We are a grounds-care contractor and mow parks, schools and business estates with our own staff. We want a robotic lawn mower that we will run ourselves and repair at our own depots.

1. Volume: 1,000 machines a year. The works cost should not exceed 2,400 euros each.
2. The maker is a small plastics moulding and assembly firm. It cannot pay for die-casting tools.
3. One run lasts 2.5 hours and covers at least 1,500 m² of lawn.
4. Many sites have no mains socket, and we may not bury anything in the lawns. After a run the mower must be back at work within two minutes, without tools.
5. Cut height from 25 to 80 mm, changed from our office. The mower must pass over humps without scalping them or jamming.
6. It climbs slopes of 25% on mown grass.
7. It fits a van rack bay 900 mm long, 800 mm wide and 480 mm high, and weighs less than 30 kg, so that two people can load it.
8. It works in rain and is hosed down afterwards: IP55.
9. It works near the public, to IEC 60335-2-107. It may meet a person or an obstacle with no more than 5 J. The blades stop within two seconds when the machine is lifted or its stop control is pressed, and a light push anywhere on that control is enough.
10. Blades are changed on site with one hand tool. A cutting motor is exchanged at the depot without opening the electronics.

**Design reasoning**

**What the lawn and the van ask for**

1. **Swath and speed.** I choose a 450 mm swath at 0.55 m/s. With 50 mm of overlap and 15% lost in turns, 0.40 × 0.55 × 9,000 s × 0.85 gives about 1,680 m² in a run.

2. **Load cases.** I design for 25 kg.
   - A 25% slope pulls back with 60 N, and rolling in grass at a tenth of the weight adds 24 N.
   - At 0.55 m/s the mower carries ½ × 25 × 0.55² = 3.8 J, which leaves 1.2 J under the limit for the motors' turning rotors and any added weight.

**A body that feels what it touches**

3. **Floating shell round a sealed core.** A bumper strip on the nose would miss side knocks and a lifted body. The whole shell therefore floats on four rubber mounts and moves 8 mm each way. Magnets in it pass Hall sensors on the core, so no cable crosses the gap. Four posts with washers take the load after 4 mm of lift, so the rubber does not carry the machine. The 8 mm serve for sensing, not for braking; the low speed keeps the energy down.

4. **Core.** A die-cast tub is ruled out by the tooling limit. The tub is moulded in PP-GF30 with 3 mm walls and ribs. The cover is ASA, which stands sunlight. Sixteen screws squeeze a 4 mm sponge cord into a groove 2.7 mm deep, by a third.

**Energy without a socket**

5. **Exchangeable pack.** Recharging cannot be done in two minutes, so the pack is swapped. It holds 42 cells of size 21700, 25.2 V × 34.8 Ah = 877 Wh. The 56 smaller 18650 cells that would fill the same case give 655 Wh, and at 270 W, the wheel brakes' 10 W included, an aged pack of them would last only 1.9 h. It stands in a drained well under a magnet-held hatch. Two turn buttons hold it, a strap lifts it, and tapered pins lead it onto its connector. It sits over the axle, where its weight helps the tyres grip; in the nose it would load the casters.

**Cutting 450 mm in a short machine**

6. **Two discs.** One disc would need a skirt about 468 mm long. The twin deck takes 344 mm, so a single disc would stretch the 790 mm machine past the 900 mm bay. The spindles stand 220 mm apart across the mower, less than a blade circle's 231 mm, so they are staggered by 96 mm. That keeps the circles about 9 mm apart while the swaths overlap.

7. **Blades.** Each PA6-GF30 disc carries five hardened stainless blades on shoulder screws. At 2,800 rpm each pulls outward with about 46 N (6 g at 90 mm), and it folds back at a stone. The screws enter metal inserts from below and take one 3 mm key.

8. **Cutter motors.** A frameless motor of 0.5 N·m turns each disc directly; 0.5 × 293 rad/s = 147 W. The closed aluminium cups stand on a 5 mm aluminium plate, which fixes the spindles and spreads their heat.

**Height that gives way upward**

9. **Four cranks and one pushing actuator.** Screw posts would hold the deck down on a hump. Instead it hangs on 125 mm cranks that swing 16° each way, for 19 to 89 mm of cut. The actuator pushes in slots of the drag links, so it only lifts. The slots' 20 mm, times 125/36, give 69 mm of free rise from the lowest cut.

10. **Force.** The actuator's 500 N act on 36 mm levers and give 500 × 36/125 = 144 N at the deck. I estimate the deck at 37 N, and two springs take part of that. The screw locks itself.

**Driving and standing**

11. **Two driven wheels, two casters.** Steered front wheels would add an axis; two driven wheels steer by their difference in speed. The slope needs 84 N × 0.14 m / 2 = 5.9 N·m a wheel. The geared motors give 8 N·m, and 15 at peak. With the power off, friction in the gearing alone might let the mower roll into someone, so each motor has a spring-applied brake. It holds 0.1 N·m × 80 = 8 N·m at the wheel, where the full 30 kg need 60 × 30/25 × 0.14 / 2 = 5 N·m. The motors' ends stand 50 mm apart with the battery's leads between them, so the brakes are flat, 12 mm each, and stay 3 mm clear of the leads.

12. **Axle.** Two 6002 bearings carry the wheel, so the gearbox passes mainly torque. With the whole weight on one wheel and half of it sideways at the tread, the keyway section sees about 21.5 N·m over 125 mm³. That is 170 MPa, or about 200 with the motor's peak torque of 15 N·m, just under the roughly 205 at which stainless 303 yields. That is too little margin for a part that carries a wheel, so the axle is of stainless 1.4057 (431), quenched and tempered, which yields near 600. For fatigue, half the weight on a wheel and a quarter of that sideways give 123 × 0.018 + 31 × 0.14 = 6.5 N·m, or 52 MPa; doubled for the keyway's notch, that is 104, against an endurance of some 350.

13. **Casters as lift sensors.** When the mower is lifted each stem drops 8 mm. Its magnet moves from 3.5 to 11.5 mm from a sensor that lets go at 10, and the blades stop.

**Stopping and finding the way**

14. **Stop paddle.** Its hinge lies 23 mm behind the face. A press at the rear edge of the face, its worst place, needs about 9 N: springs and switch give 5.7 N at 35 mm. The paddle's low tail reaches back over the hinge, where a push would not trip the switch, so a fixed steel guard covers the tail and only the face can be pressed. The switch cuts both drive relays without software.

15. **Navigation.** Buried wire is forbidden, so I use RTK satellite positioning with a mobile link. The antenna lies under the dome, the highest point. Four ultrasonic sensors look ahead and sideways.

**Bought parts**

- Gear motors with their brakes, frameless cutter motors and actuator
- Cell block, navigation computer, antennas and sensors
- Bearings, seals, sealed connectors and standard fasteners

**Leads**

- Cutters, actuator and outside sensors plug into sealed sockets of the tub. The cutters' leads hang in loops for the full lift.
- The cover's and the battery's leads have service loops, so the cover can be held 150 mm above its seat while they are plugged.

**Making**

- *Large covers and housings:* injection moulded, with draft and thin ribs. Whether their moulds pay at 1,000 a year is for the costing to show.
- *Bearing seats in plastic:* moulded undersize, then bored, because draft would leave a taper.
- *Lift frame, hanger, forks, cranks, plates and tray:* laser-cut, and bent where needed, with no tools of their own, to keep to the cost limit. Pivot holes are reamed.
- *Shafts, hubs, cups and lids:* turned, with tight journals ground.
- *Blades:* stamped, hardened and ground.
- *Tyres:* moulded onto the wheels over driving ribs.

**Assembly**

1. Fit vent, sockets, bump sensors and rubber mounts to the tub.
2. Build the drives and screw them in from outside over their gaskets.
3. Fit the lift frame, then the linkage and actuator.
4. Build the spindles and deck, hang the deck and plug it in.
5. Fit tray and boards.
6. Build the cover with its sensors, antenna, stop paddle and well, and screw the guard over the paddle's tail; lay the cord and close the core.
7. Add casters, discs, blades and wheels.
8. Fit grips, brackets and guards to the shell, lower it on, screw it to its mounts, and screw the washers to its posts from below.
9. Insert the pack and fit its turn buttons, then the hatch.

**Check against the brief**

| Target | Verdict |
|---|---|
| 1,000 a year, no die casting | No die casting: met, none of the metal parts made for it is cast. The volume is not shown; the maker's moulding and assembly hours must be worked out |
| 2,400 euros | Not costed. Moulded housings, untooled sheet parts and stock motors serve it; the wheel brakes and the larger cells raise it. Parts, moulds and labour must be priced before release |
| 2.5 hours | To be tested. Ageing will take about a fifth of the pack and the wheel brakes draw some 10 W, so at average draw it lasts 877 Wh × 0.8 / (260 + 10) W = 2.6 h. With cutters and wheels at rated current it is about 1.7 h even when new, so the draw must be measured before release; above 877 Wh × 0.8 / 2.5 h = 281 W the pack needs more cells or the discs a lower speed |
| 1,500 m² | To be tested; about 1,680 worked out |
| Nothing buried, no mains | Met |
| Two-minute turnaround | To be timed |
| Cut 25 to 80 mm, set remotely | Met: 19 to 89 |
| Humps | To be tested; the deck is free to rise |
| 25% slope | Torque met. Grip to be tested: rubber on mown grass seldom gives over 0.5, and at that the tyres must carry 84 / 0.5 / (25 × 9.81) = 69% of the weight. About 3.5 kg of deck stand 0.24 m ahead of the axle, 2.2 kg of lift 0.31 m, 1 kg of casters 0.49 m, and 8.2 kg of shell, core and leads 0.20 m: 3.65 kg·m in all. The casters touch the ground 0.477 m ahead, so they carry 3.65 / (25 × 0.477) = 31% and leave the tyres about 69%, to be weighed. With the centre of gravity some 0.18 m up, climbing nose first moves 0.25 × 0.18 / 0.477 = 9% more onto the tyres; backing uphill takes as much off and would need a coefficient near 0.6, so there it would slip. That stays open: the steering program must keep it nose first on steep ground, or weight must move back to the axle. Wet grass may need coarser lugs |
| Rack bay | Met: about 790 × 710 × 415 |
| Under 30 kg | Estimated at 25, with brakes, pack and leads; to be weighed |
| IP55 | To be tested |
| 5 J | To be tested; 3.8 worked out, without the turning rotors of the motors and their brakes. Their inertia must be had from the motor's maker; if they add more than 1.2 J, the speed must come down, and 0.50 m/s would still cover about 1,530 m² |
| Blades stop in 2 s | To be tested; about 0.001 kg·m² × 293 / 0.5 N·m = 0.6 s |
| Light push anywhere on the stop | To be tested, about 9 N at worst; the tail over the hinge lies under its guard, so only the face can be pressed |
| IEC 60335-2-107 | To be tested |
| Blades with one tool | Met: 3 mm key |
| Cutter motor without opening the core | Met; shell and deck come off first |

Trade-offs I accept:

- The blades end about 130 mm inside the guards, so a strip along walls stays uncut.
- A wheel motor's lead ends inside the core, so changing a drive means opening it.
- With the power off the brakes hold the wheels, so a dead mower is carried, not pushed.

design.py (build123d, millimetres) builds the pieces and their assembly, and ends with product, the parts list, where each made piece names the folder of its shop programs. Its other words: bodies: what moves as one, the first standing still; joins: how the copies of a body hold; joints: a tree, each at 0 in the pose drawn; after: joints that move first; holds_by: the pair that keeps a setting, or hand, or load; lifted: off the floor for this move; flexible: thin and springy; stops: copies that meet at the end of a range; loops: pins that close a linkage; followers: pushed along until they touch; rolls: how it runs on the floor; springs: their two ends; cables: drawn only; order: each copy with the way it comes from, and how far; show: about six seconds of the product at work; comes_out: pulls right out; along: threaded on before the wire is fixed; yearly: how many are made in a year; spec: the ratings, loads, sizes and flows of such a product; turn: leaves its place by turning; drives: what moves each axis; tools: tool points with their payload. Part 1 of 4:

FILE: design.py
"""Wire-free robotic mower: a floating shell round a sealed core, two drive wheels, two casters that drop when it is lifted, and a floating twin-disc deck on a powered four-link lift.

The nose points to -y, +x is the mower's left, and the drive axle lies at y = 0.
"""

import functools
import math

from build123d import *


WALL = 3  # moulded walls
DRAFT = 1.5
PILOT = 3.3  # cored holes for 4.2 thread-forming screws
SMALL_PILOT = 2.3  # and for 2.9
SIDES = (1, -1)  # left, right

# Shell. Its nose and flanks are ruled between rings:
# height at the nose, rise for each mm to the rear, y of the nose, half width behind the corner, lift over the grass inlet
SHELL_FOOT, SHELL_WALL = 62, 3.3
DECK_Z, DECK_Y, DECK_RISE = 227, -567, 0.125
SHELL_RINGS = [(50, 0, -613, 244, 0), (86, 0, -610, 241, 60), (93, 0, -604, 235, 60), (193, 0.11, -599, 229, 0), (DECK_Z, DECK_RISE, DECK_Y, 213, 0)]
NOSE_CROWN, CORNER_Y, FLANK_SPREAD, FLANK_END = 700, -455, 0.035, -40
BROW_TOP, BROW_FOOT = 64, 122  # half widths of the lip where it arches over the grass inlet
INLET = [(-110, 40), (-54, 126), (54, 126), (110, 40)]
DECK_WAY = [(-360, 40), (-354, 124), (-150, 124), (-144, 40)]  # the deck rises through the flanks behind the brackets
SHELL_BLEND, LIP_BLEND = 10, 5
# The rear hump and the fenders: radii about the axle at these angles from the rear, for each x
HUMP_ANGLES = (0, 22, 45, 67, 90, 110, 130, 155, 180)
HUMP = [(150, (172, 178, 190, 192, 188, 185, 185, 191, 196)), (236, (170, 173, 180, 182, 180, 178, 182, 189, 194))]
FENDER = [HUMP[-1], (258, (163, 164, 166, 167, 167, 167, 168, 170, 172)), (283, (160,) * 9)]
ARCH = (289, (154,) * 9)
RIM = [(-540, 222), (-534, 236), (-527, 244), (-516, 248), (-470, 254)]  # raised band between the grips
RIM_HALF = 98
OPENING_HALF, OPENING_FRONT, OPENING_REAR, OPENING_R, OPENING_DROP = 153, -492, 110, 60, 14
BUMP, STOP_CUP_Z, STOP_CUP_WALL = 8, 254, 2.6  # travel of the shell, which ends where its cups and keepers meet the tub
# Keepers: posts of the shell that reach through collars of the tub; when the mower is carried it hangs on their washers
KEEPERS, KEEPER_D, KEEPER_LIFT, KEEPER_WASHER, COLLAR_DEEP = [(178, -450), (100, 126)], 16, 4, (40, 2), 13

FRONT_MOUNT, REAR_MOUNT = (171, -405), (180, 68)
FRONT_MOUNT_Z, REAR_MOUNT_Z, MOUNT_H, MOUNT_D = 208, 262, 35, 20
BUMP_SENSORS, BUMP_MAGNET_Z = [(0, -512), (0, 126)], 221

# Corner grips: outer and inner edge on the shell, then rings of (share of the height, outer inset, inner inset)
GRIP_OUTER = [(100, -536), (138, -527), (170, -505), (193, -470), (204, -418), (206, -356)]
GRIP_INNER = [(100, -493), (116, -489), (133, -479), (147, -462), (154, -420), (154, -356)]
GRIP_RINGS = [(-0.2, 0, 0), (0.4, 1.5, 0.7), (0.78, 6, 2), (1, 15, 5)]
GRIP_TOP, GRIP_TOP_Y, GRIP_RISE, GRIP_WALL = 258, -500, 0.19, 2.5
GRIP_WELL_Z, GRIP_WELL_D, GRIP_BLEND = 270, 13, 3
GRIP_POST, GRIP_POST_Z = (141, -499), 234.5  # second screw, from below

# Side brackets and blade guards, before they are toed in about the bracket's rear end
BRACKET_IN, BRACKET_OUT, BRACKET_BEVEL, BRACKET_REAR, TOE_IN = 262, 294, 8, -180, 3.5
GUARD_TOP, GUARD_BEVEL, GUARD_FOOT = 132, 27, 78
BRACKET_BLEND, GUARD_BLEND = 2, 5
BRACKET = [(-388, 92, 4), (-388, 215, 44), (-166, 241, 16), (-184, GUARD_TOP, 9), (-356, GUARD_TOP, 3), (-360, 92, 4)]  # y, z, corner radius
BRACKET_WINDOW = [(-336, 153, 7), (-336, 181, 10), (-238, 196, 9), (-224, 153, 7)]
BRACKET_BOLTS = [(-356, 156, 247), (-208, 177, 242.7)]  # y, z, and x of the pad on the flank
FLANK_PAD, FLANK_PAD_WALL, FLANK_RIB = 15, 4.5, 10  # pads, and ribs this far to each side of a bolt
GUARD_PLAN = [(298, -386), (328, -368), (349, -315), (354, -215), (346, -112)]
GUARD_TONGUE = (264, -350, -196)  # inner edge, front and rear of the ledge under the bracket
GUARD_SCREWS, GUARD_RIBS = [(274, y) for y in (-336, -279, -222)], (-346, -308, -250, -200)

# Core cover
SEAM = 212  # joint between tub and cover
CORE_HALF, CORE_FRONT, CORE_REAR, CORE_TOP, CORE_DRAFT, CORE_BLEND = 137, -463, 90, 374, 1.5, 5
CORE_FRONT_CORNER, CORE_REAR_CORNER = (19, 27), (32, 44)  # bevels of the plan, across and along
FASCIA = [(-461, 279), (-452, 336), (-445, 344), (-240, CORE_TOP)]  # y, z of the creases from the front face over the top
SHOULDER = ((134, 348), (105, CORE_TOP), -90, 0.03)  # bevel along the sides: foot, top, at this y, rise to the rear
HATCH_SHOULDER = ((134, 349), (105, 376), -90, 0.08)
LEDGE, HATCH_FRONT = 335, -117  # the hatch's seam runs down at 45 degrees to the ledge
HATCH_TOP, HATCH_GAP, HATCH_TAIL = 377, 1.5, [(10, 377), (90, 368)]
FLUTES, FLUTE_X, FLUTE_W, FLUTE_DEEP = (-8, 20), (116, 129), 14, 0.6  # finger grips across the hatch's shoulders
HINGE_Y, HINGE_Z, HINGE_D, HINGE_HALF, HINGE_LUG, HATCH_OPEN = -122, 379, 9, 87, 12, 157
CATCH, HATCH_LIP = (0, 73), (30, 7)  # magnets that keep the hatch shut, and half width and reach of its finger lip
SENSOR_X, SENSOR_Y, SENSOR_Z, SENSOR_BEZEL, SENSOR_BODY = 99, -395, 313, 25, 18
SCOOP_Y, SCOOP_X, SCOOP_Z = -254, 112, 318  # side scoops
HORN_THROAT, HORN_LEAN, HORN_BLEND = 15, 0.5, 0.5
WINDOW_W, WINDOW_H, WINDOW_Z, WINDOW_DEEP, WINDOW_BLEND = 92, 36, 309, 26, 2
GRILLE_Y, GRILLE_Z, GRILLE_D = -160, 309, 6
GRILLE = [(0, 0), *((r * math.cos(a * math.tau / n), r * math.sin(a * math.tau / n)) for r, n in ((10.5, 6), (21, 12)) for a in range(n))]
DOME_Y, DOME_R, DOME_RIM, DOME_TOP, COLLAR_TOP, COLLAR_R = -228, 75, 7, 415, 384, 77
DOME_SCREWS = [(s * 40, t * 40) for s in SIDES for t in SIDES]
DOME_CORD, DOME_GROOVE = 2.5, (73, 2.6, 1.7)  # a sponge cord; its groove's radius, width and depth
GROUND_PLANE_D, GROUND_PLANE_T, ANTENNA_SCREWS = 136, 1, [(-16, 0), (16, 0)]
PADDLE = [(-45, -413, 9), (45, -413, 9), (55, -346, 5), (-55, -346, 5)]
PADDLE_TOP, PADDLE_WALL = [(-413, 363), (-346, 377)], 2.5
PADDLE_TAIL, TAIL_TOP = (30, -315), 361  # half width and end of the low tail that reaches back to the hinge
STOP_FLOOR, STOP_PIVOT, STOP_SWING = 338, (-323, 353), 3.5  # the hinge lies behind the face, so that a press anywhere on it trips the switch
STOP_REST, STOP_REST_D, STOP_REST_L = (-380, 350), 7, 98  # the springs lift this pin against the top of two wide holes
STOP_SWITCH, STOP_PLUNGER_Z, STOP_SPRINGS, STOP_SPRING_Z = (0, -358), 356, [(16, -358), (-16, -358)], 362
STOP_EAR, STOP_SHEET, STOP_PIN_HOLE, STOP_BOSS = 26, 1.5, 2.9, 5
TAIL_GUARD, TAIL_GUARD_Z, TAIL_SCREWS = [(-44, -345, 4), (44, -345, 4), (44, -310, 4), (-44, -310, 4)], 364.5, [(38, -328), (-38, -328)]  # a fixed plate over the paddle's tail, where a press would not trip the switch
DRAIN_AT, DRAIN_HEADING, DRAIN_FALL, DRAIN_D, DRAIN_L = (-42, -407, 340), 215, 3, 4, 30  # from the paddle's pocket into the right scoop
STRIP_Y, STRIP_W, STRIP_L, STRIP_T, STRIP_SLOT = -430, 26, 90, 3.5, (54, 12)
LIGHT_BOARD, LIGHT_BOARD_Z, LIGHT_SCREWS = (84, 18), 333, [(-36, 0), (36, 0)]
LAMPS, LAMP_Z = [(-71 - 8 * k, -335) for k in range(3)], 354
POWER_SWITCH = (116, -30)

# Drive wheels
AXLE_Z = WHEEL_R = 140
TYRE_IN, TYRE_OUT, DRUM_R, TREAD_R, WHEEL_FACE_R, LUGS = 243, 291, 130, 134, 112, 28
HUB_IN, HUB_OUT, DISH_R, SPOKES = 247, 271, 30, 5
HUB_AF, HUB_SPIGOT = 32, 20  # the metal hub's hexagon, and its spigot, which limits the washer's squeeze
BARB_Z, BARB_R, BARB_W, BARB_SLOT, PRY_W = 275, 30.8, 8, 1.5, 8  # the hub cap's barbs, the slots beside them, and the notch for a screwdriver

# Tub
FLOOR_Z, SUMP_Z, SUMP_FRONT, TUB_DRAFT = 186, 100, -60, 1
SHELF_Z, FLANGE_OUT, GROOVE, CORD = FRONT_MOUNT_Z, 18, (5, 2.7), 4
COVER_SCREWS = [(s * x, y) for x, y in [*((CORE_HALF + 12, y) for y in (-430, -335, -244, -152, -55, 52)), (58, CORE_FRONT - 12), (58, CORE_REAR + 12)] for s in SIDES]
FRAME_SCREWS = [(s * 32, y) for y in (-432, -345, -240) for s in SIDES]
TRAY_SCREWS = [(s * 78, y) for y in (-400, -262, -150) for s in SIDES]
POWER_PLUG, SIGNAL_PLUG = (20, 36, 36), (16, 30, 30)  # sealed connectors: the socket's thread, the height of the plug's elbow, the reach of its arm
CUTTER_PORTS, SIGNAL_PORTS = [(116, -340), (-116, -150)], [(0, -80), (70, -438)]  # left and right cutter; lift, front sensors
REAR_PORT_Z, PORT_PLAY = 160, 0.25  # rear bump sensor
LEAD_WINDOWS, LEAD_WINDOW_D = [(70, -514), (52, 124)], 20  # the sensors' plugs pass through the shelves here
VENT, TUB_GATE = (60, -80), SIGNAL_PORTS[0]  # the sprue is drilled out with this hole
FLOOR_RIBS_X, FLOOR_RIBS_Y = (-48, 48), (-372, -295, -205, -112)

# Wheel drives, along the axle from the gearbox's face
DRIVE_X, GASKET, GASKET_D, GASKET_GAP = 150, 1.5, 76, 1.2
BRAKE_D, BRAKE_L = 44, 12  # on the motor's end; the battery's leads pass between the two brakes
GEARBOX_D, GEARBOX_L, MOTOR_D, MOTOR_L, GEAR_SHAFT, GEAR_SHAFT_L, GEAR_PCD = 62, 55, 57, 70, 12, 22, 52
DRIVE_PCD, DRIVE_FLANGE_D, DRIVE_FLANGE_T, HOUSING_L, HOUSING_D = 88, 102, 4, 94, 40
AXLE_D, AXLE_BODY, AXLE_NOSE, AXLE_START, AXLE_END = 15, 20, 12, 5, 137
WHEEL_KEY = (109, 4, 20)  # middle, width, length
AXLE_BEARINGS, AXLE_SEAL, SEAL_D = (34, 75), 87, 35
B6002, B6000, B608 = (15, 32, 9, 20.4), (10, 26, 8, 15.1), (8, 22, 7, 12.5)  # bore, outside, width, inner ring
GRIP_FIT, K5, M7 = 0.08, 0.005, 0.007  # seats in plastic are bored this much under the bearing; on the radius, journals are ground over and metal seats bored under it
SEAT_STOCK = 0.4  # left in the moulded seats for boring

# Casters
CASTER_X, CASTER_Y, CASTER_R, CASTER_W, TRAIL = 110, -505, 50, 36, 28
FORK_TOP, FORK_HALF, FORK_T, FORK_WEB = 115, 34, 3, 36
STEM_D, STEM_PLAY, STEM_BUSH, DROP = 16, 0.04, (18, 12, 24), 8  # the bushes' outside, length and flange; how far a caster drops when the mower is lifted
SOCKET, SOCKET_TOP, SOCKET_ROOM = (122, 193), 211, 26  # ends of the bushes' bore; rim and width of the room under the lift sensor
GUSSET_T, GUSSET_DRAFT, GUSSET_EDGE = 4, 0.7, [(14, 123), (72, 166), (135, 187)]  # from each socket's foot back to the floor; its edge, behind the stem and over the ground
STEM_MAGNET, LIFT_SENSOR_EAR, BUMP_SENSOR_EAR = (6, 3), 22, 17
LIFT_SENSOR_GAP = 3.5  # over the stem's magnet while the caster stands

# Cutters, in heights over the blades' underside
CUT_LOW, CUT_HIGH = 19, 89
CUT = (CUT_LOW + CUT_HIGH) / 2
DECK_MIDDLE, SPINDLE_X, STAGGER = -244, 110, 48
SPINDLES = [(s * SPINDLE_X, s * STAGGER) for s in SIDES]
SHIELD_R, SHIELD_TOP, SKIRT_FOOT = 124, 18, -5
MOUTH = [(-128, SKIRT_FOOT - 4), (-116, 11), (156, 11), (168, SKIRT_FOOT - 4)]  # the skirt is open to the grass only in the middle of its front, out of a finger's reach
COMB, COMB_SLOT = [range(-54, -17, 6), range(-159, -104, 6)], (7, 5, 8)  # beside that it is a comb: its slots' angles about each spindle; their width at foot and top, and height
PLATE_T, PLATE_CORNERS, PLATE_WINDOW = 5, [(210, 53), (128, 103)], 144  # the motors' plate, along and across the spindles' line; the discs' draught cools it through the shield's windows
PLATE_TOP, SHIELD_SCREW_R, SHIELD_SCREW_ANGLES = SHIELD_TOP + PLATE_T, 94, (-90, -30, 30, 90)
DISC_R, DISC_Z, BLADE_PIVOT_R, BLADES = 86, 3, 74, 5
BLADE_L, BLADE_W, BLADE_T, BLADE_REACH, BLADE_HOLE, BLADE_BEVEL, BLADE_PLAY = 51, 18, 1, 41, 7.2, 25, 0.4
HUB_D, HUB_PCD, HUB_Z, HUB_PILOT, CLAMP_T = 42, 31, DISC_Z + WALL, 20, 1.5
BLADE_INSERT, BLADE_SCREW_L = (7.1, 8, 12, 1), 10  # the insert's body and length, its head and the head's height
CUP_D, CUP_TOP, CUP_SPIGOT, CUP_PCD, LID_PCD, LID_TOP, LID_CABLE = 72, 62, 48, 65, 66, 69, (21, 0)
GLAND_ELBOW, GLAND_REACH = 14, 32
LID_RING, LID_GROOVE, PRELOAD_GAP = (57, 1.5), (57.7, 58.8, 60.8), 0.8  # O-ring; root, foot and top of its groove; room of the wave washer
STATOR_D, STATOR_BORE, STATOR_Z, STATOR_L, ROTOR_BORE, AIR_GAP, END_TURNS = 60, 43, 37, 10, 33, 0.6, 4.5
SPINDLE_BEARINGS, SPINDLE_BODY, SPINDLE_FOOT, SPINDLE_KEY = (22, 57), 13, 4, (12, 3, 10)  # key: middle, width, length

# Cut height: a parallelogram of four cranks, welded in pairs to torque tubes. Drag links join their levers, which takes them through the dead point
LINK_L, LINK_T, LINK_X, LINK_R, LEVER = 125, 3, 35, 11, 36
TIE_AT, TIE_D, TIE_WALL = 45, 16, 2
PIVOT_Z, FRONT_PIVOT, REAR_PIVOT, ACTUATOR_PIN = 127, -420, -262, -215
DRAG_X, DRAG_R, DRAG_ARCH = LINK_X + LINK_T + 1.2, 9, (130, 8)  # place and height of the arch, where the deck's front pins end its rise
ROD_AT, FLOAT = 22, 20  # the actuator pushes in slots, so it only lifts: over a hump the deck rides up by itself
LINK_SWING = math.degrees(math.asin((CUT_HIGH - CUT) / LINK_L))
FRAME_HALF, FRAME_T, FRAME_Y = 53, 3, (-442, -197)
HANGER_HALF, HANGER_T = LINK_X - 1.2, 3
HANGER_SCREWS = [(s * 17, y) for y in (-297, -155) for s in SIDES]
PIN_D, PIN_PLAY, CLIP_D, CLIP_T, BUSH_D = 8, 0.05, 6, 0.7, 10
ACTUATOR_D, ACTUATOR_L, ROD_D, ROD_EYE, SPACER_L, SHORT_SPACER_L = 36, 150, 12, 16, 31, 10.8
LIFT_SPRING_X, LIFT_SPRING_D, LIFT_SPRING_WIRE = 24, 11, 1.2

# Battery
WELL, WELL_FLOOR, WELL_RIM = (88, -46, 50), 182, 15  # half width, front, rear
WELL_CORNERS = (18, 10)  # front and rear: the pack goes in one way round only
WELL_SCREWS = [(s * x, y) for x, y in ((98, -28), (98, 36), (35, -56), (35, 60)) for s in SIDES]
WELL_CORD, WELL_GROOVE = 2.5, (4, 6.6, 1.7)  # a sponge cord; its groove's edges outside the well, and its depth
WELL_RIBS, WELL_RIB_H = (-70, -35, 35, 70), 2  # the pack stands on these, clear of any water
WELL_DRAIN, STANDPIPE_TOP = (0, 36), 178  # the well drains through a pipe of the tub to the ground
PACK_Y, PACK_TOP, PACK_WALL = 2, 350, 2.5
PACK_SCREWS = [(s * 97, PACK_Y + t * 20) for s in SIDES for t in SIDES]
FOAM, FOAM_GAP, STRAP_SCREWS, STRAP_T = 4, 2.7, [(s * 70, PACK_Y) for s in SIDES], 1.5
BUTTONS, BUTTON_Z, BUTTON_T, BUTTON_PIVOT, BUTTON_PLAY = [(s * 112, PACK_Y) for s in SIDES], PACK_TOP + PACK_WALL + 0.3, 3.5, 8, 0.7  # turn buttons over the pack
BUTTON_RAMP, BUTTON_LUG, BUTTON_LUG_ANGLES, BUTTON_DETENT = (1.5, 4), (5.8, 8.6, 1.2), (315, 225), 0.3  # the ramp's rise and run; the stop lug's radii and half width
CELL_D, CELL_L, CELL_PITCH, CELL_ROWS, CELL_COLUMNS = 21.3, 70, 21.7, 6, 7
HOLDER_HALF, HOLDER_T, CELLS_TOP = CELL_COLUMNS * CELL_PITCH / 2 + 1, 6, 11 + CELL_ROWS * CELL_PITCH
CELL_RIBS, CELL_RIB_T, CELL_RIB_REACH, CELL_RIB_LEAD = (-57, -19, 19, 57), 1.8, 20, (1, 2)  # ribs of case and lid, this far along the block's foot and head; their lead-in
CELL_PLAY, CELL_RIB_PLAY, CELL_LEDGE = 0.2, 0.1, 5.5  # round the block; between the lid's ribs and the case; how far its end ribs reach over the holders

# Electronics
TRAY, TRAY_Z, TRAY_T, STANDOFF, BOARD_T = (104, -412, -98), 204, 2, 10, 1.6
MAIN_BOARD, MAIN_Y = (200, 96), -150
DRIVER_BOARD, DRIVERS = (100, 116), [(52, -262), (-52, -262)]  # wheels, cutters
NAV_BOARD, NAV_AT, BACKUP_AT = (100, 70), (0, -368), (-78, -360)
BOARD_HOLE, BOARD_MARGIN = 3.2, 5
MAIN_FUSES, FUSE_PEG = [(76, 13), (76, -13)], 2.4  # locating pegs of the ATO fuse holders: wheels and lift, cutters
MAIN_SOCKETS = {"battery": (90, 0), "wheel power": (82, 35), "cutter power": (82, -35), "wheel bus": (18, -39), "cutter bus": (-16, -39), "computer": (-38, -39), "stop": (-70, -39),
                "lift": (-20, 38), "rear sensor": (-43, 39), "front sensors": (-66, 39), "cover": (-92, 0)}
DRIVER_SOCKETS = {"power": (0, 48), "bus": (-28, 50), "left": (21, -48.5), "right": (-21, -48.5)}
MOTOR_PEG, MOTOR_PEGS = 3, [(-16.6, -3), (16.6, -3)]  # locating pegs of a Mega-Fit header
LOOM_CLIP, BATTERY_CLIP_Z = (-190, 283), 240  # on the cover's right wall, and on the well's front


def lean(height, angle=DRAFT):
    return height * math.tan(math.radians(angle))


def mirrored(points):
    """Each point on the left and on the right."""
    return [(s * x, *rest) for x, *rest in points for s in SIDES]


def outline(corners, plane=Plane.XY, inset=0):
    """A closed wire through anticlockwise or clockwise corners (u, v, radius), moved inward by inset."""
    points = [Vector(c[0], c[1]) for c in corners]
    turn = math.copysign(1, sum(a.cross(b).Z for a, b in zip(points, points[1:] + points[:1])))
    marks = []
    for k, corner in enumerate(corners):
        a, b = (points[k] - points[k - 1]).normalized(), (points[(k + 1) % len(points)] - points[k]).normalized()
        bend = math.atan2(a.cross(b).Z, a.dot(b))
        halfway = Vector(-(a + b).Y, (a + b).X).normalized()
        tip = points[k] + halfway * (turn * inset / math.cos(bend / 2))
        radius = max(corner[2] - inset * turn * math.copysign(1, bend), 0.6) if len(corner) > 2 and corner[2] else 0
        run = radius * abs(math.tan(bend / 2))
        marks.append((tip - a * run, tip + halfway * math.copysign(radius / math.cos(bend / 2) - radius, bend), tip + b * run))
    edges = []
    for (start, middle, end), (onward, *_) in zip(marks, marks[1:] + marks[:1]):
        if (end - start).length > 1e-6:
            edges.append(Edge.make_three_point_arc(start, middle, end))
        if (onward - end).length > 1e-6:
            edges.append(Edge.make_line(end, onward))
    return plane * Wire(edges)


def oblong(u0, u1, v0, v1, radius=0):
    return [(u0, v0, radius), (u1, v0, radius), (u1, v1, radius), (u0, v1, radius)]


def stack(corners, levels, plane=Plane.XY):
    """A solid ruled through one outline at several (height, inset)."""
    return Solid.make_loft([outline(corners, plane.offset(height), inset) for height, inset in levels], ruled=True)


def drafted(corners, start, end, plane=Plane.XY, inset=0, angle=DRAFT):
    """The outline drawn from start to end, narrowing by the draft."""
    return stack(corners, [(start, inset), (end, inset + lean(abs(end - start), angle))], plane)


def prism(corners, start, end, plane=Plane.XY, inset=0):
    return Solid.extrude(Face(outline(corners, plane.offset(start), inset)), plane.z_dir * (end - start))


def turned(profile, at=(0, 0), plane=Plane.XY):
    """A solid of revolution from (radius, height) corners, with an edge radius where a third number is given."""
    return plane * Pos(*at) * Solid.revolve(Face(outline(profile, Plane.XZ)), 360, Axis.Z)


def post(d, start, end, at=(0, 0), plane=Plane.XY, angle=1):
    """A boss or a cored hole: d across at start, narrowing toward end."""
    return turned([(0, start), (d / 2, start), (d / 2 - lean(abs(end - start), angle), end), (0, end)], at, plane)


def rod(d, start, end, at=(0, 0), plane=Plane.XY):
    return post(d, start, end, at, plane, 0)


def pilot(mouth, floor, at, d=PILOT):
    """The cored hole of a thread-forming screw."""
    return post(d + 0.1, mouth, floor, at, angle=0.5)


def counterbore(d, wide, seat, deep, at):
    """A drafted well from above, with a hole through its floor."""
    return turned([(0, seat - 8), (d / 2, seat - 8), (d / 2, seat), (wide / 2, seat), (wide / 2 + lean(deep, 1), seat + deep), (0, seat + deep)], at)


def circle_of(pcd, count=4, start=45):
    return [(pcd / 2 * math.cos(math.radians(start + 360 * k / count)), pcd / 2 * math.sin(math.radians(start + 360 * k / count))) for k in range(count)]


def hex_corners(across):
    return circle_of(across / math.cos(math.pi / 6), 6, 0)


def hexagon(across, start, end):
    return prism(hex_corners(across), start, end)


def swung(points, angle):
    """The points turned about the origin."""
    c, s = math.cos(math.radians(angle)), math.sin(math.radians(angle))
    return [(x * c - y * s, x * s + y * c, *rest) for x, y, *rest in points]


def facing(at, way):
    """A place whose z points that way."""
    return Location(Plane(at, z_dir=way))


def facet(a, b, c, inset=0):
    """The plane through three points that run anticlockwise seen from outside, moved inward."""
    return Plane(a, z_dir=(Vector(b) - Vector(a)).cross(Vector(c) - Vector(a))).offset(-inset)


def slope(front, rear, inset=0):
    """The plane across the mower through two (y, z)."""
    return facet((0, *front), (1, *front), (0, *rear), inset)


def edges_where(shape, test):
    """The edges that pass the test along their whole length."""
    return [edge for edge in shape.edges() if all(test(edge @ u) for u in (0, 0.5, 1))]


def near(a, b):
    return abs(a - b) < 0.01


ACROSS = Plane.YZ  # outlines in y and z, heights along x
ALONG = Plane.XZ  # outlines in x and z, heights along -y


def deck_at(y):
    return DECK_Z + DECK_RISE * (y - DECK_Y)


def shell_ring(z, rise, nose, half, lift):
    def at(x, y, up=0):
        return Vector(x, y, z + rise * (y - nose) + up)

    def crown(a, b, up_a, up_b):
        return [at(a, nose + a * a / 2 / NOSE_CROWN, up_a), at((a + b) / 2, nose + a * b / 2 / NOSE_CROWN, (up_a + up_b) / 2), at(b, nose + b * b / 2 / NOSE_CROWN, up_b)]

    start = nose + BROW_FOOT**2 / 2 / NOSE_CROWN
    across, along = 0.6 * (half - BROW_FOOT), 0.6 * (CORNER_Y - start)
    corner = [at(BROW_FOOT, start), at(BROW_FOOT + across, start + across * BROW_FOOT / NOSE_CROWN), at(half - along * FLANK_SPREAD, CORNER_Y - along), at(half, CORNER_Y)]
    end = at(half + FLANK_SPREAD * (FLANK_END - CORNER_Y), FLANK_END)
    left = [crown(BROW_TOP, BROW_FOOT, lift, 0), corner, [corner[-1], end]]
    right = [[Vector(-p.X, p.Y, p.Z) for p in curve[::-1]] for curve in left[::-1]]
    return Wire([Edge.make_bezier(*curve) for curve in (crown(-BROW_TOP, BROW_TOP, lift, lift), *left, [end, right[0][0]], *right)])


def hump_section(x, radii, inset=0):
    points = [Vector(x, (r - inset) * math.cos(math.radians(a)), AXLE_Z + (r - inset) * math.sin(math.radians(a))) for a, r in zip(HUMP_ANGLES, radii)]
    rear, front = points[0] + (0, 4, -100), points[-1] + (0, -4, -100)
    ways = [way.normalized() * math.pi * r for way, r in ((points[0] - rear, radii[0]), (front - points[-1], radii[-1]))]
    curve = Edge.make_spline(points, ways, parameters=[a / 180 for a in HUMP_ANGLES], scale=False)
    return Wire([Edge.make_line(rear, points[0]), curve, Edge.make_line(points[-1], front), Edge.make_line(front, rear)])


@functools.cache
def shell_body(inset=0):
    """The shell's outer form, or the room that lies inset behind it."""
    drops = (3, 0.35, 0.35, 0.4, 1)  # how far each ring sinks for each mm of wall
    draws = (1, 1, 1, 1, 0.5)
    rings = [shell_ring(z - inset * drop, rise, nose + inset * draw, half - inset * draw, lift) for (z, rise, nose, half, lift), drop, draw in zip(SHELL_RINGS, drops, draws)]
    crest = [(x - 0.3 * inset, radii) for x, radii in HUMP]
    fender = [crest[-1], *((x - 0.3 * inset, radii) for x, radii in FENDER[1:])]
    arch = [fender[-1], (ARCH[0] - 0.3 * inset, ARCH[1])]
    with BuildPart() as body:
        add(Solid.make_loft([hump_section(x, radii, inset) for x, radii in [(-x, radii) for x, radii in crest[::-1]] + crest], ruled=True))
        for s in SIDES:
            add(Solid.make_loft([hump_section(s * x, radii, inset) for x, radii in fender]))
            add(Solid.make_loft([hump_section(s * x, radii, inset) for x, radii in arch], ruled=True))
        add(Solid.make_loft(rings, ruled=True))
        if not inset:
            fillet(edges_where(body, lambda p: near(p.Z, deck_at(p.Y))), SHELL_BLEND)
            fillet(edges_where(body, lambda p: near(abs(p.X), HUMP[-1][0])), SHELL_BLEND)
            fillet(edges_where(body, lambda p: min(ring.distance_to(p) for ring in rings[1:3]) < 0.01), LIP_BLEND)
        band = [(y, z, 8 * (0 < k < len(RIM) - 1)) for k, (y, z) in enumerate(RIM)] + [(RIM[-1][0], 200), (RIM[0][0], 200)]
        add(prism(band, -RIM_HALF, RIM_HALF, ACROSS, inset) & drafted(oblong(-RIM_HALF, RIM_HALF, -600, -400), 215, 270, inset=inset, angle=3))
    return body.part


def arch_way(inset=SHELL_WALL):
    """The wheel arches' openings, drawn out sideways."""
    return [Solid.extrude(Face(hump_section(s * (ARCH[0] - 3), ARCH[1], inset)), (s * 150, 0, 0)) for s in SIDES]


def opening_flare(z):
    return lean(z - 267, 1.1)


def opening(inset=0):
    """The drafted plug of the opening round the core."""
    return stack(oblong(-OPENING_HALF, OPENING_HALF, OPENING_FRONT, OPENING_REAR, OPENING_R), [(z, inset - opening_flare(z)) for z in (215, 345)])


COAMING = [(-520, deck_at(-520) - 6), (-100, deck_at(-100) - OPENING_DROP), (20, 300), (140, 268)]  # lower edge of the opening's turned-down rim


def coaming_room():
    return prism([*COAMING, (COAMING[-1][0], 360), (COAMING[0][0], 360)], -200, 200, ACROSS)


TOED = Pos(BRACKET_OUT, BRACKET_REAR) * Rot(0, 0, -TOE_IN) * Pos(-BRACKET_OUT, -BRACKET_REAR)
FLANKS = [TOED, Pos(-BRACKET_OUT, BRACKET_REAR) * Rot(0, 0, TOE_IN) * Pos(BRACKET_OUT, -BRACKET_REAR)]


def on_flanks(y, z, x):
    """A bracket bolt's axis on each side, pointing outward."""
    return [flank * facing((s * x, y, z), (s, 0, 0)) for flank, s in zip(FLANKS, SIDES)]


def flank_pads(way):
    """Flat seats for the brackets outside (1) or for their nuts inside (-1), which run out into the leaning flank."""
    def pad(y, z, x, s):
        face = x + 0.4 if way > 0 else x - FLANK_PAD_WALL - 0.4
        return drafted(oblong(s * face, s * (face - 6 * way), y - FLANK_PAD / 2, y + FLANK_PAD / 2), z - 45 * way, z + 8 * way, angle=0.6)

    return [flank * pad(*bolt, s) for bolt in BRACKET_BOLTS for flank, s in zip(FLANKS, SIDES)]


def flank_ribs():
    """Knees under the shell's deck, which carry the brackets' bolts."""
    def knee(x, y, s):
        top = deck_at(y)
        corners = [(x + 6, 128), (x - 7, 128), (x - 26, 160), (x - 30, top - 36), (x - 48, top - 16), (OPENING_HALF + 1, top - 7), (OPENING_HALF + 1, top + 5), (x + 6, top + 5)]
        return prism([(s * u, z) for u, z in corners], -y - 3, -y + 3, ALONG) & stack(oblong(s * 100, s * 300, y - 0.7, y + 0.7), [(126, 0), (290, -lean(164, 0.52))])

    return [knee(at.X, at.Y + t * FLANK_RIB, s) for at in (on_flanks(*bolt)[0].position for bolt in BRACKET_BOLTS) for t in SIDES for s in SIDES]


def stop_cup(at):
    r = MOUNT_D / 2 + 2 - lean(STOP_CUP_Z - SHELF_Z + 1, 1) + BUMP
    flare = lean(330 - STOP_CUP_Z, 0.52)
    return turned([(r, STOP_CUP_Z), (r + STOP_CUP_WALL, STOP_CUP_Z), (r + STOP_CUP_WALL + flare, 330), (r - flare, 330)], at)


KEEPER_FOOT = SHELF_Z - COLLAR_DEEP - KEEPER_LIFT


def keeper(at):
    """A hollow post with a seat for an M8 insert in its foot."""
    flare = lean(300 - KEEPER_FOOT, 0.52)
    return turned([(4.5, KEEPER_FOOT), (KEEPER_D / 2, KEEPER_FOOT), (KEEPER_D / 2 + flare, 300), (4.5 - flare, 300)], at)


def make_shell(drilled=True):
    outer, middle = shell_body(), shell_body(WALL / 2)
    front_top, rear_top = FRONT_MOUNT_Z + MOUNT_H, REAR_MOUNT_Z + MOUNT_H
    with BuildPart() as shell:
        add([outer, *flank_pads(1)])
        add(shell_body(SHELL_WALL) - (opening(-2.5) & coaming_room()), mode=Mode.SUBTRACT)
        # seats of the mounts and of the grips' screws, and the posts of the magnets
        add([post(MOUNT_D + 2, front_top + 5, front_top, at) & middle for at in mirrored([FRONT_MOUNT])])
        add([post(14, GRIP_POST_Z + 1, GRIP_POST_Z - WALL, at) & middle for at in mirrored([GRIP_POST])])
        add([post(MOUNT_D + 2, 330, rear_top, at) & middle for at in mirrored([REAR_MOUNT])])
        socket = [(5.05, BUMP_MAGNET_Z), (7, BUMP_MAGNET_Z), (7.7, 290), (3.9, 290), (4.6, BUMP_MAGNET_Z + 5), (5.05, BUMP_MAGNET_Z + 5)]
        add([turned(socket, at) & middle for at in BUMP_SENSORS])
        add([inner & middle for inner in (*flank_pads(-1), *flank_ribs(), *map(stop_cup, mirrored([REAR_MOUNT])), *map(keeper, mirrored(KEEPERS)))])
        add(shell_holes(), mode=Mode.SUBTRACT)
        add([*arch_way(), opening(), prism(oblong(-400, 400, -700, 300), 0, SHELL_FOOT)], mode=Mode.SUBTRACT)
        add([prism(INLET, 560, 640, ALONG), prism(DECK_WAY, -320, 320, ACROSS)], mode=Mode.SUBTRACT)
        if drilled:
            add([place * rod(6.6, -10, 5) for bolt in BRACKET_BOLTS for place in on_flanks(*bolt)], mode=Mode.SUBTRACT)
    return shell.part


def shell_holes():
    front_top, rear_top = FRONT_MOUNT_Z + MOUNT_H, REAR_MOUNT_Z + MOUNT_H
    wells = [counterbore(6.6, 18, front_top + WALL, 12, at) for at in mirrored([FRONT_MOUNT])]
    wells += [post(MOUNT_D + 2, front_top - 3, front_top, at, angle=10) for at in mirrored([FRONT_MOUNT])]
    wells += [counterbore(4.6, 11, GRIP_POST_Z, 8, at) for at in mirrored([GRIP_POST])]
    wells += [counterbore(6.6, 15, rear_top + WALL, 35, at) for at in mirrored([REAR_MOUNT])]
    return wells


@functools.cache
def grip_body(inset=0):
    def ring(share, outer_in, inner_in):
        def at(p):
            low, high = deck_at(p.Y), GRIP_TOP - inset + GRIP_RISE * (p.Y - GRIP_TOP_Y)
            return Vector(p.X, p.Y, low + share * (high - low))

        pairs = [(Vector(a), Vector(b)) for a, b in zip(GRIP_OUTER, GRIP_INNER)]
        ends = [Vector(inner_in + inset, 0), *[Vector()] * (len(pairs) - 2), Vector(0, -inner_in - inset)]
        outer = [at(a + (b - a).normalized() * (outer_in + inset * (1 - 0.5 * max(share, 0) ** 3)) + end) for (a, b), end in zip(pairs, ends)]
        inner = [at(b + (a - b).normalized() * (inner_in + inset) + end) for (a, b), end in zip(pairs, ends)][::-1]
        steps = list(range(len(pairs)))
        return Wire([Edge.make_spline(outer, parameters=steps), Edge.make_line(outer[-1], inner[0]), Edge.make_spline(inner, parameters=steps), Edge.make_line(inner[-1], outer[0])])

    return Solid.make_loft([ring(*row) for row in GRIP_RINGS])


DECK_PLANE = slope((DECK_Y, DECK_Z), (0, deck_at(0)))


def make_left_grip():
    seat = FRONT_MOUNT_Z + MOUNT_H + WALL
    with BuildPart() as grip:
        add(grip_body())
        fillet([edge for edge in grip.edges() if (edge @ 0.5).Z > deck_at((edge @ 0.5).Y)], GRIP_BLEND)
        add(grip_body(GRIP_WALL), mode=Mode.SUBTRACT)
        split(bisect_by=DECK_PLANE, keep=Keep.TOP)
        add(turned([(0, seat), (6, seat), (6.3, GRIP_WELL_Z - WALL), (8.8, GRIP_WELL_Z - WALL), (9.1, 285), (0, 285)], FRONT_MOUNT) & grip_body(GRIP_WALL / 2))
        add(post(9.5, 270, GRIP_POST_Z, GRIP_POST) & grip_body(GRIP_WALL / 2))
        add(turned([(0, seat), (3.6, seat), (3.3, GRIP_WELL_Z), (GRIP_WELL_D / 2, GRIP_WELL_Z), (GRIP_WELL_D / 2 + 0.6, 285), (0, 285)], FRONT_MOUNT), mode=Mode.SUBTRACT)
        add(pilot(GRIP_POST_Z, GRIP_POST_Z + 18, GRIP_POST), mode=Mode.SUBTRACT)
    return grip.part


def make_right_grip():
    return mirror(make_left_grip(), Plane.YZ)


def bracket_body(inset=0):
    side = BRACKET_OUT - BRACKET_BEVEL
    edge = lean(side - BRACKET_IN, 0.6)
    return stack(BRACKET, [(BRACKET_IN - inset, inset), (side - 0.4 * inset, inset + edge), (BRACKET_OUT - inset, 0.4 * inset + edge + BRACKET_BEVEL)], ACROSS)


def bracket_window(inset=0):
    return stack(BRACKET_WINDOW, [(BRACKET_OUT + 1, -inset), (BRACKET_OUT - 22 - inset, 3 - inset)], ACROSS)


def make_left_bracket(drilled=True):
    room = bracket_body(WALL / 2) + prism(oblong(-400, -160, GUARD_TOP, 250), 200, BRACKET_IN + 1, ACROSS)
    with BuildPart() as bracket:
        add(bracket_body())
        fillet(edges_where(bracket, lambda p: near(p.X, BRACKET_OUT - BRACKET_BEVEL)), BRACKET_BLEND)
        add(bracket_body(WALL) - bracket_window(WALL), mode=Mode.SUBTRACT)
        for y, z, x in BRACKET_BOLTS:
            add(post(13.5, BRACKET_OUT - 1, x, (y, z), ACROSS, 0.6))
            add(drafted(oblong(y - 1.6, y + 1.6, GUARD_TOP + 1.5, z), BRACKET_OUT, x + 1, ACROSS, angle=0.6) & room)  # props the guard's load on the flank
            add(post(7.6, x, BRACKET_OUT + 1, (y, z), ACROSS, 0.6), mode=Mode.SUBTRACT)
        add(bracket_window(), mode=Mode.SUBTRACT)
        if drilled:
            add([rod(5.5, GUARD_TOP - 1, GUARD_TOP + WALL + 1, at) for at in GUARD_SCREWS], mode=Mode.SUBTRACT)
    return bracket.part


def make_right_bracket(drilled=True):
    return mirror(make_left_bracket(drilled), Plane.YZ)


def guard_body(inset=0):
    """The guard's outer form or its room, which is open toward the blades."""

    def ring(z, draw):
        edge = [Vector(x - draw * k, y + draw * j, z) for (x, y), k, j in zip(GUARD_PLAN, (0, 0.55, 0.95, 1, 1), (1, 0.85, 0.3, 0, 0))]
        edge[-1] += (0, -inset - lean(z - GUARD_FOOT), 0)
        inner = [Vector(GUARD_PLAN[0][0] - 2 * inset, p.Y, z) for p in (edge[-1], edge[0])][: 1 + bool(inset)]
        return Wire([Edge.make_spline(edge, parameters=[0, 1, 2.4, 4.6, 7]), *(Edge.make_line(a, b) for a, b in zip([edge[-1], *inner], [*inner, edge[0]]))])

    return Solid.make_loft([ring(GUARD_FOOT - inset, inset - 1), ring(GUARD_TOP - GUARD_BEVEL - 0.4 * inset, inset), ring(GUARD_TOP - inset, 18 + 0.6 * inset)], ruled=True)


def make_left_guard():
    inner, front, rear = GUARD_TONGUE
    with BuildPart() as guard:
        add(guard_body())
        fillet([edge for edge in guard.edges() if edge.length > 200 and (edge @ 0.5).Z > GUARD_FOOT + 1 and (edge @ 0.5).X > GUARD_PLAN[0][0] + 10], GUARD_BLEND)
        add(guard_body(WALL), mode=Mode.SUBTRACT)
        add(drafted(oblong(inner, BRACKET_OUT + 8, front, rear, 4), GUARD_TOP - WALL, GUARD_TOP))
        rib = prism([(inner + 3, GUARD_TOP - 1), (inner + 3, GUARD_TOP - 11), (BRACKET_OUT, GUARD_TOP - 23), (370, GUARD_TOP - 23), (370, GUARD_TOP - 1)], 0, 500, ALONG)
        room = guard_body(WALL / 2) + prism(oblong(inner, BRACKET_OUT + 6, front, rear), GUARD_FOOT, GUARD_TOP - 2)
        add([rib & drafted(oblong(200, 400, y - 1.1, y + 1.1), GUARD_TOP, GUARD_FOOT + 20, angle=0.7) & room for y in GUARD_RIBS])
        add([rod(5.5, GUARD_TOP - WALL, GUARD_TOP, at) for at in GUARD_SCREWS], mode=Mode.SUBTRACT)
    return guard.part


def make_right_guard():
    return mirror(make_left_guard(), Plane.YZ)


def core_plan():
    (fx, fy), (rx, ry) = CORE_FRONT_CORNER, CORE_REAR_CORNER
    left = [(CORE_HALF - fx, CORE_FRONT), (CORE_HALF, CORE_FRONT + fy), (CORE_HALF, CORE_REAR - ry), (CORE_HALF - rx, CORE_REAR)]
    return [(x, y, 12) for x, y in left + [(-x, y) for x, y in left[::-1]]]


def shoulders(bevel, inset=0):
    foot, top, y, rise = bevel
    points = [(foot[0], y, foot[1]), (foot[0], y + 1, foot[1] + rise), (top[0], y, top[1])]
    return [facet(*points, inset), facet(*[(-x, y, z) for x, y, z in points[::-1]], inset)]


def horn(x, y, z, turn, reach, wide, inset=0):
    """A sensor's scoop, open to the top: a leaning back wall that flares to a U at the outside."""

    def section(half, low, forward, tilt, splay):
        def at(u, v):
            return Vector(u, forward + tilt * v, v)

        centre, top = low + half, 80
        left, right = at(half, centre), at(-half, centre)
        high = [at(half + splay, top), at(-half - splay, top)]
        return Wire([Edge.make_three_point_arc(right, at(0, low), left), Edge.make_line(left, high[0]), Edge.make_line(*high), Edge.make_line(high[1], right)])

    throat = section(HORN_THROAT + 0.7 * inset, -HORN_THROAT - inset, HORN_LEAN * HORN_THROAT + 1.12 * inset, HORN_LEAN, 2)
    mouth = section(wide + 1.1 * inset, -HORN_THROAT - 0.09 * reach - inset, -reach, 0, 4)
    return Pos(x, y, z) * Rot(0, 0, turn) * Solid.make_loft([throat, mouth], ruled=True)


SENSORS = [(s * SENSOR_X, SENSOR_Y, SENSOR_Z, 0) for s in SIDES] + [(s * SCOOP_X, SCOOP_Y, SCOOP_Z, s * 90) for s in SIDES]


def horns(inset=0):
    return [horn(*place, *((72, 56) if place[3] == 0 else (36, 50)), inset) for place in SENSORS]


SENSOR_SEATS = [Pos(x, y, z) * Rot(0, 0, turn) * Rot(90, 0, 0) for x, y, z, turn in SENSORS]
WINDOW = oblong(-WINDOW_W / 2, WINDOW_W / 2, WINDOW_Z - WINDOW_H / 2, WINDOW_Z + WINDOW_H / 2, 16)
WELL_PLAN = [(x, y, WELL_CORNERS[y == WELL[2]]) for x, y, _ in oblong(-WELL[0], WELL[0], WELL[1], WELL[2])]


def top_at(y):
    (y0, z0), (y1, z1) = FASCIA[2:]
    return z0 + (z1 - z0) * (y - y0) / (y1 - y0)


def tail_plan(extra=0):
    half, end = PADDLE_TAIL
    return oblong(-half, half, PADDLE[2][1] - 14, end + extra, 4)


@functools.cache
def core_body(inset=0):
    """The cover's faceted outer form, or the room that lies inset behind it."""
    with BuildPart() as body:
        add(stack(core_plan(), [(z, inset + lean(z - SEAM, CORE_DRAFT)) for z in (SEAM - inset, CORE_TOP - inset)]))
        for plane in [slope(a, b, inset) for a, b in zip(FASCIA, FASCIA[1:])] + shoulders(SHOULDER, inset):
            split(bisect_by=plane, keep=Keep.BOTTOM)
        if not inset:
            fillet(edges_where(body, lambda p: p.Z > FASCIA[1][1] - 1), CORE_BLEND)
        step = [(HATCH_FRONT - 30, CORE_TOP + 30), (HATCH_FRONT + CORE_TOP - LEDGE, LEDGE), (200, LEDGE), (200, CORE_TOP + 30)]
        add([prism(step, -200, 200, ACROSS, -inset), *horns(inset)], mode=Mode.SUBTRACT)
        if not inset:
            rims = body.edges(Select.NEW).filter_by_position(Axis.Y, CORE_FRONT, SENSOR_Y)
            fillet(edges_where(rims, lambda p: abs(p.X) > CORE_HALF - 2 * CORE_BLEND), HORN_BLEND)  # where the front scoops run out through the flanks
        add([drafted(plan, STOP_FLOOR - inset, 380, inset=-1 - inset, angle=-1) for plan in (PADDLE, tail_plan(0.5))], mode=Mode.SUBTRACT)
        add(post(2 * (COLLAR_R - inset), COLLAR_TOP - inset, 352, (0, DOME_Y), angle=-9))
    return body.part


def sensor_boss(place):
    """A round-topped seat that runs down into the floor of its scoop."""
    r = SENSOR_BEZEL / 2 + 0.5
    return (place * prism([(-r - 0.5, -18), (r + 0.5, -18), (r, r, r - 0.2), (-r, r, r - 0.2)], -20, 0)) - core_body(WALL / 2)


def hinge_lugs():
    r = HINGE_D / 2
    shape = [(HINGE_Y - r - 0.2, CORE_TOP - 1), (HINGE_Y + r + 0.2, CORE_TOP - 1), (HINGE_Y + r, HINGE_Z + r, r - 0.1), (HINGE_Y - r, HINGE_Z + r, r - 0.1)]
    return [prism(shape, s * (HINGE_HALF + 0.5), s * (HINGE_HALF + HINGE_LUG), ACROSS) & drafted(oblong(s * (HINGE_HALF + 0.5), s * (HINGE_HALF + HINGE_LUG), -140, -100), CORE_TOP - 1, 390, angle=1) for s in SIDES]


def cover_side_holes():
    """What the slides form: the front window, the sensors' holes, the loudspeaker's grille and the hinge pins' holes."""
    window = drafted(WINDOW, 464, 446, ALONG, -0.4)
    sensors = [place * post(SENSOR_BODY, 0.5, -22, angle=0.3) for place in SENSOR_SEATS]
    grille = [rod(GRILLE_D, CORE_HALF - 8, CORE_HALF, (GRILLE_Y + u, GRILLE_Z + v), ACROSS) for u, v in GRILLE]
    pins = [rod(2.95, s * HINGE_HALF, s * (HINGE_HALF + HINGE_LUG + 1), (HINGE_Y, HINGE_Z), ACROSS) for s in SIDES]
    return window, sensors, grille, pins


DRAIN = Pos(DRAIN_AT) * Rot(0, 0, DRAIN_HEADING) * Rot(0, 90 + DRAIN_FALL, 0)
BUTTON_TOP = BUTTON_Z + BUTTON_T + BUTTON_PLAY


def button_post(at):
    """Pivot of a turn button, cored from below."""
    return turned([(3.6, LEDGE - 1), (6.7, LEDGE - 1), (6.4, BUTTON_Z), (BUTTON_PIVOT / 2, BUTTON_Z), (BUTTON_PIVOT / 2 - 0.05, BUTTON_TOP), (0, BUTTON_TOP), (0, LEDGE + 6), (3.6, LEDGE + 6)], at)


def button_lug(at, angle):
    """Ends the turn button's quarter turn."""
    inner, outer, half = BUTTON_LUG
    return Pos(*at) * Rot(0, 0, angle) * drafted(oblong(inner, outer, -half, half), BUTTON_Z + BUTTON_RAMP[0] - 0.2, LEDGE - 1, angle=-0.6)

def make_core_cover(drilled=True):
    middle = core_body(WALL / 2)
    ring_r, ring_w, ring_deep = DOME_GROOVE
    with BuildPart() as cover:
        add(core_body())
        add(drafted(core_plan(), SEAM, SEAM + WALL, inset=-FLANGE_OUT))
        add(core_body(WALL), mode=Mode.SUBTRACT)
        add([*map(sensor_boss, SENSOR_SEATS), *hinge_lugs()])
        # bosses for the battery well, the turn buttons, the drain, the light board, the lamps, the catch, the stop switch and its springs
        add([*(post(9, LEDGE - 1, LEDGE - 14, at) for at in WELL_SCREWS), *map(button_post, BUTTONS), *map(button_lug, BUTTONS, BUTTON_LUG_ANGLES), post(20, STOP_FLOOR - 1, STOP_FLOOR - STOP_BOSS, STOP_SWITCH)])
        add(Pos(*DRAIN_AT[:2]) * Rot(0, 0, DRAIN_HEADING) * drafted(oblong(2, DRAIN_L, -3.7, 3.7), 352, STOP_FLOOR - WALL - 0.2, angle=0.6) & middle)
        add([post(6.5, 350, LIGHT_BOARD_Z + BOARD_T, (x, STRIP_Y + y)) & middle for x, y in LIGHT_SCREWS])
        add([post(8.4, 365, LAMP_Z + 1, at) & middle for at in LAMPS])
        add([post(7, top_at(at[1]) - WALL / 2, end, at) for at in TAIL_SCREWS for end in (TAIL_GUARD_Z, TAIL_GUARD_Z - 11)])  # pads of the tail's guard, and their bosses inside
        add([post(15, LEDGE - 1, LEDGE - 6, CATCH), *(post(5, STOP_FLOOR - 1, STOP_FLOOR + 8, at, angle=3) for at in STOP_SPRINGS)])
        window, sensors, grille, pins = cover_side_holes()
        add([window, *sensors, *grille, *pins], mode=Mode.SUBTRACT)
        add([rod(4.6, SEAM, SEAM + WALL, at) for at in COVER_SCREWS], mode=Mode.SUBTRACT)
        add([*(pilot(LEDGE, LEDGE - 12, at) for at in WELL_SCREWS), *(pilot(BUTTON_TOP, BUTTON_TOP - 12.6, at) for at in BUTTONS), *(post(7.6, LEDGE - WALL, LEDGE + 7, at) for at in BUTTONS)], mode=Mode.SUBTRACT)
        inner, outer, deep = WELL_GROOVE
        add(prism(WELL_PLAN, LEDGE - deep, LEDGE, inset=-outer) - prism(WELL_PLAN, LEDGE - deep, LEDGE, inset=-inner), mode=Mode.SUBTRACT)
        add([pilot(LIGHT_BOARD_Z + BOARD_T, 343.5, (x, STRIP_Y + y), SMALL_PILOT) for x, y in LIGHT_SCREWS], mode=Mode.SUBTRACT)
        add([rod(5.1, LAMP_Z, 365, at) for at in LAMPS], mode=Mode.SUBTRACT)
        add([pilot(TAIL_GUARD_Z, TAIL_GUARD_Z - 8.5, at, SMALL_PILOT) for at in TAIL_SCREWS], mode=Mode.SUBTRACT)
        add([rod(10.1, LEDGE - 3, LEDGE, CATCH), rod(16.2, LEDGE - WALL, LEDGE, POWER_SWITCH), rod(12.2, STOP_FLOOR - STOP_BOSS, STOP_FLOOR, STOP_SWITCH)], mode=Mode.SUBTRACT)
        add(rod(14.3, STOP_FLOOR - 2, STOP_FLOOR, STOP_SWITCH), mode=Mode.SUBTRACT)  # seat of an O-ring 12 x 1.5
        add([prism(WELL_PLAN, LEDGE - WALL, LEDGE, inset=-2.9), prism(oblong(-STRIP_SLOT[0] / 2, STRIP_SLOT[0] / 2, STRIP_Y - STRIP_SLOT[1] / 2, STRIP_Y + STRIP_SLOT[1] / 2, 4), 340, 355)], mode=Mode.SUBTRACT)
        add([rod(4.6, COLLAR_TOP - WALL, COLLAR_TOP, (x, DOME_Y + y)) for x, y in DOME_SCREWS], mode=Mode.SUBTRACT)
        add([rod(50, COLLAR_TOP - WALL, COLLAR_TOP, (0, DOME_Y)), turned(oblong(ring_r - ring_w / 2, ring_r + ring_w / 2, COLLAR_TOP - ring_deep, COLLAR_TOP), (0, DOME_Y))], mode=Mode.SUBTRACT)
        if drilled:
            add(DRAIN * rod(DRAIN_D, 0, DRAIN_L), mode=Mode.SUBTRACT)
    return cover.part


@functools.cache
def hatch_body(inset=0):
    with BuildPart() as body:
        add(stack(core_plan(), [(z, inset + lean(z - SEAM, CORE_DRAFT)) for z in (LEDGE + HATCH_GAP - inset, HATCH_TOP - inset)]))
        for plane in [*shoulders(HATCH_SHOULDER, inset), slope(*HATCH_TAIL, inset)]:
            split(bisect_by=plane, keep=Keep.BOTTOM)
        split(bisect_by=slope((HATCH_FRONT, CORE_TOP), (HATCH_FRONT + 10, CORE_TOP - 10), inset - HATCH_GAP), keep=Keep.TOP)
    return body.part


HATCH_FOOT = LEDGE + HATCH_GAP
HATCH_REAR = CORE_REAR - lean(HATCH_FOOT - SEAM, CORE_DRAFT)


def hatch_pin_holes():
    return [post(3.3, s * HINGE_HALF, s * (HINGE_HALF - 11), (HINGE_Y, HINGE_Z), ACROSS, 0.3) for s in SIDES]


def make_hatch():
    with BuildPart() as hatch:
        add(hatch_body())
        add(hatch_body(WALL), mode=Mode.SUBTRACT)
        flutes = [drafted(oblong(s * FLUTE_X[0], s * FLUTE_X[1], y - FLUTE_W / 2, y + FLUTE_W / 2, 3), 355, 380, angle=-3) for y in FLUTES for s in SIDES]
        add([flute - hatch_body(FLUTE_DEEP) for flute in flutes], mode=Mode.SUBTRACT)
        add([prism(oblong(s * HINGE_HALF, s * (HINGE_HALF + HINGE_LUG + 1), HINGE_Y - 5, HINGE_Y + 7), CORE_TOP - 5, 385) for s in SIDES], mode=Mode.SUBTRACT)
        add(rod(HINGE_D, -HINGE_HALF, HINGE_HALF, (HINGE_Y, HINGE_Z), ACROSS))
        web = [(HINGE_Y, CORE_TOP + 0.7), (HINGE_Y + 10, CORE_TOP + 0.7), (HINGE_Y + 10, HATCH_TOP), (HINGE_Y + HINGE_D / 2 + 0.2, HATCH_TOP), (HINGE_Y + HINGE_D / 2 - 0.05, HINGE_Z + 0.5), (HINGE_Y, HINGE_Z)]
        add(prism(web, -HINGE_HALF, HINGE_HALF, ACROSS))
        add([*hatch_pin_holes(), drafted(oblong(10 - HINGE_HALF, HINGE_HALF - 10, HINGE_Y - 2, HINGE_Y + 2), CORE_TOP, HINGE_Z + 2)], mode=Mode.SUBTRACT)  # the pins are punched out into this slot
        add(drafted(oblong(-HATCH_LIP[0], HATCH_LIP[0], HATCH_REAR - 2, HATCH_REAR + HATCH_LIP[1], 3), HATCH_FOOT, HATCH_FOOT + 2.5))
        add(post(15.5, 380, LEDGE, CATCH) & (hatch_body(WALL / 2) + rod(20, LEDGE, LEDGE + 5, CATCH)))  # post of the catch
        add(turned([(0, LEDGE), (5.05, LEDGE), (5.05, LEDGE + 3), (4.5, LEDGE + 3), (4.1, 366), (0, 366)], CATCH), mode=Mode.SUBTRACT)
    return hatch.part


def dome_body(inset=0):
    r, rim = DOME_R - inset, COLLAR_TOP + DOME_RIM - 0.6 * inset
    with BuildPart() as body:
        with BuildSketch(Plane.XZ):
            with BuildLine():
                Polyline((0, DOME_TOP - inset), (0, COLLAR_TOP - inset), (r, COLLAR_TOP - inset), (r - 0.4, rim))
                TangentArc((0, DOME_TOP - inset), (r - 0.4, rim), tangent=(1, 0))
            make_face()
        revolve(axis=Axis.Z)
        fillet(body.edges().filter_by(GeomType.CIRCLE).group_by(Axis.Z)[1], 6 - inset)
    return body.part


def make_dome():
    foot = COLLAR_TOP + GROUND_PLANE_T
    with BuildPart() as dome:
        add(dome_body())
        add(dome_body(WALL), mode=Mode.SUBTRACT)
        add([post(9, DOME_TOP, foot, at) & dome_body(WALL / 2) for at in DOME_SCREWS])
        add([pilot(foot, foot + 12, at) for at in DOME_SCREWS], mode=Mode.SUBTRACT)
    return dome.part


PADDLE_FOOT = slope((PADDLE[0][1], STOP_FLOOR + lean(STOP_PIVOT[0] - PADDLE[0][1], STOP_SWING)), (PADDLE_TAIL[1], STOP_FLOOR + 1))  # pressed, its front edge lands on the pocket's floor


def paddle_body(inset=0):
    with BuildPart() as body:
        add(drafted(PADDLE, STOP_FLOOR - 5, 385, inset=inset, angle=1))
        split(bisect_by=slope(*PADDLE_TOP, inset), keep=Keep.BOTTOM)
        if not inset:
            fillet(body.faces().sort_by(Axis.Z)[-1].edges(), 2.5)
        add(drafted(tail_plan(), STOP_FLOOR - 5, TAIL_TOP - inset, inset=inset, angle=1))
    return body.part


def make_stop_paddle(drilled=True):
    with BuildPart() as paddle:
        add(paddle_body())
        add(paddle_body(PADDLE_WALL), mode=Mode.SUBTRACT)
        split(bisect_by=PADDLE_FOOT, keep=Keep.TOP)
        # a blade that works the switch, and seats for the springs
        x, y = STOP_SWITCH
        add(drafted(oblong(x - 9, x + 9, y - 1.2, y + 1.2), 375, STOP_PLUNGER_Z, angle=0.7) & paddle_body(1))
        for x, y in STOP_SPRINGS:
            add(drafted(oblong(x - 1, x + 1, y - 5, y + 5), 375, STOP_SPRING_Z, angle=0.7) & paddle_body(1))
            add(drafted(oblong(x - 0.8, x + 0.8, y - 3, y + 3), STOP_SPRING_Z, STOP_SPRING_Z - 6, angle=0.7))
        if drilled:
            add([rod(STOP_PIN_HOLE, -60, 60, at, ACROSS) for at in (STOP_PIVOT, STOP_REST)], mode=Mode.SUBTRACT)
    return paddle.part


def make_tail_guard():
    return plate(TAIL_GUARD, STOP_SHEET, [(3.2, at) for at in TAIL_SCREWS])


def make_light_strip():
    with BuildPart() as strip:
        with BuildSketch():
            SlotOverall(STRIP_L, STRIP_W)
        extrude(amount=STRIP_T, taper=3)
        fillet(strip.edges().group_by(Axis.Z)[-1], 2)
        add(drafted(oblong(-STRIP_SLOT[0] / 2, STRIP_SLOT[0] / 2, -STRIP_SLOT[1] / 2, STRIP_SLOT[1] / 2, 4), 0, -0.8, inset=0.4, angle=5))
    return strip.part


def insert_body(inset=0):
    face = -FASCIA[0][0]
    return stack(WINDOW, [(face + 3 + inset, inset), (face - WINDOW_DEEP - 4 + inset, inset + 1.5)], ALONG)
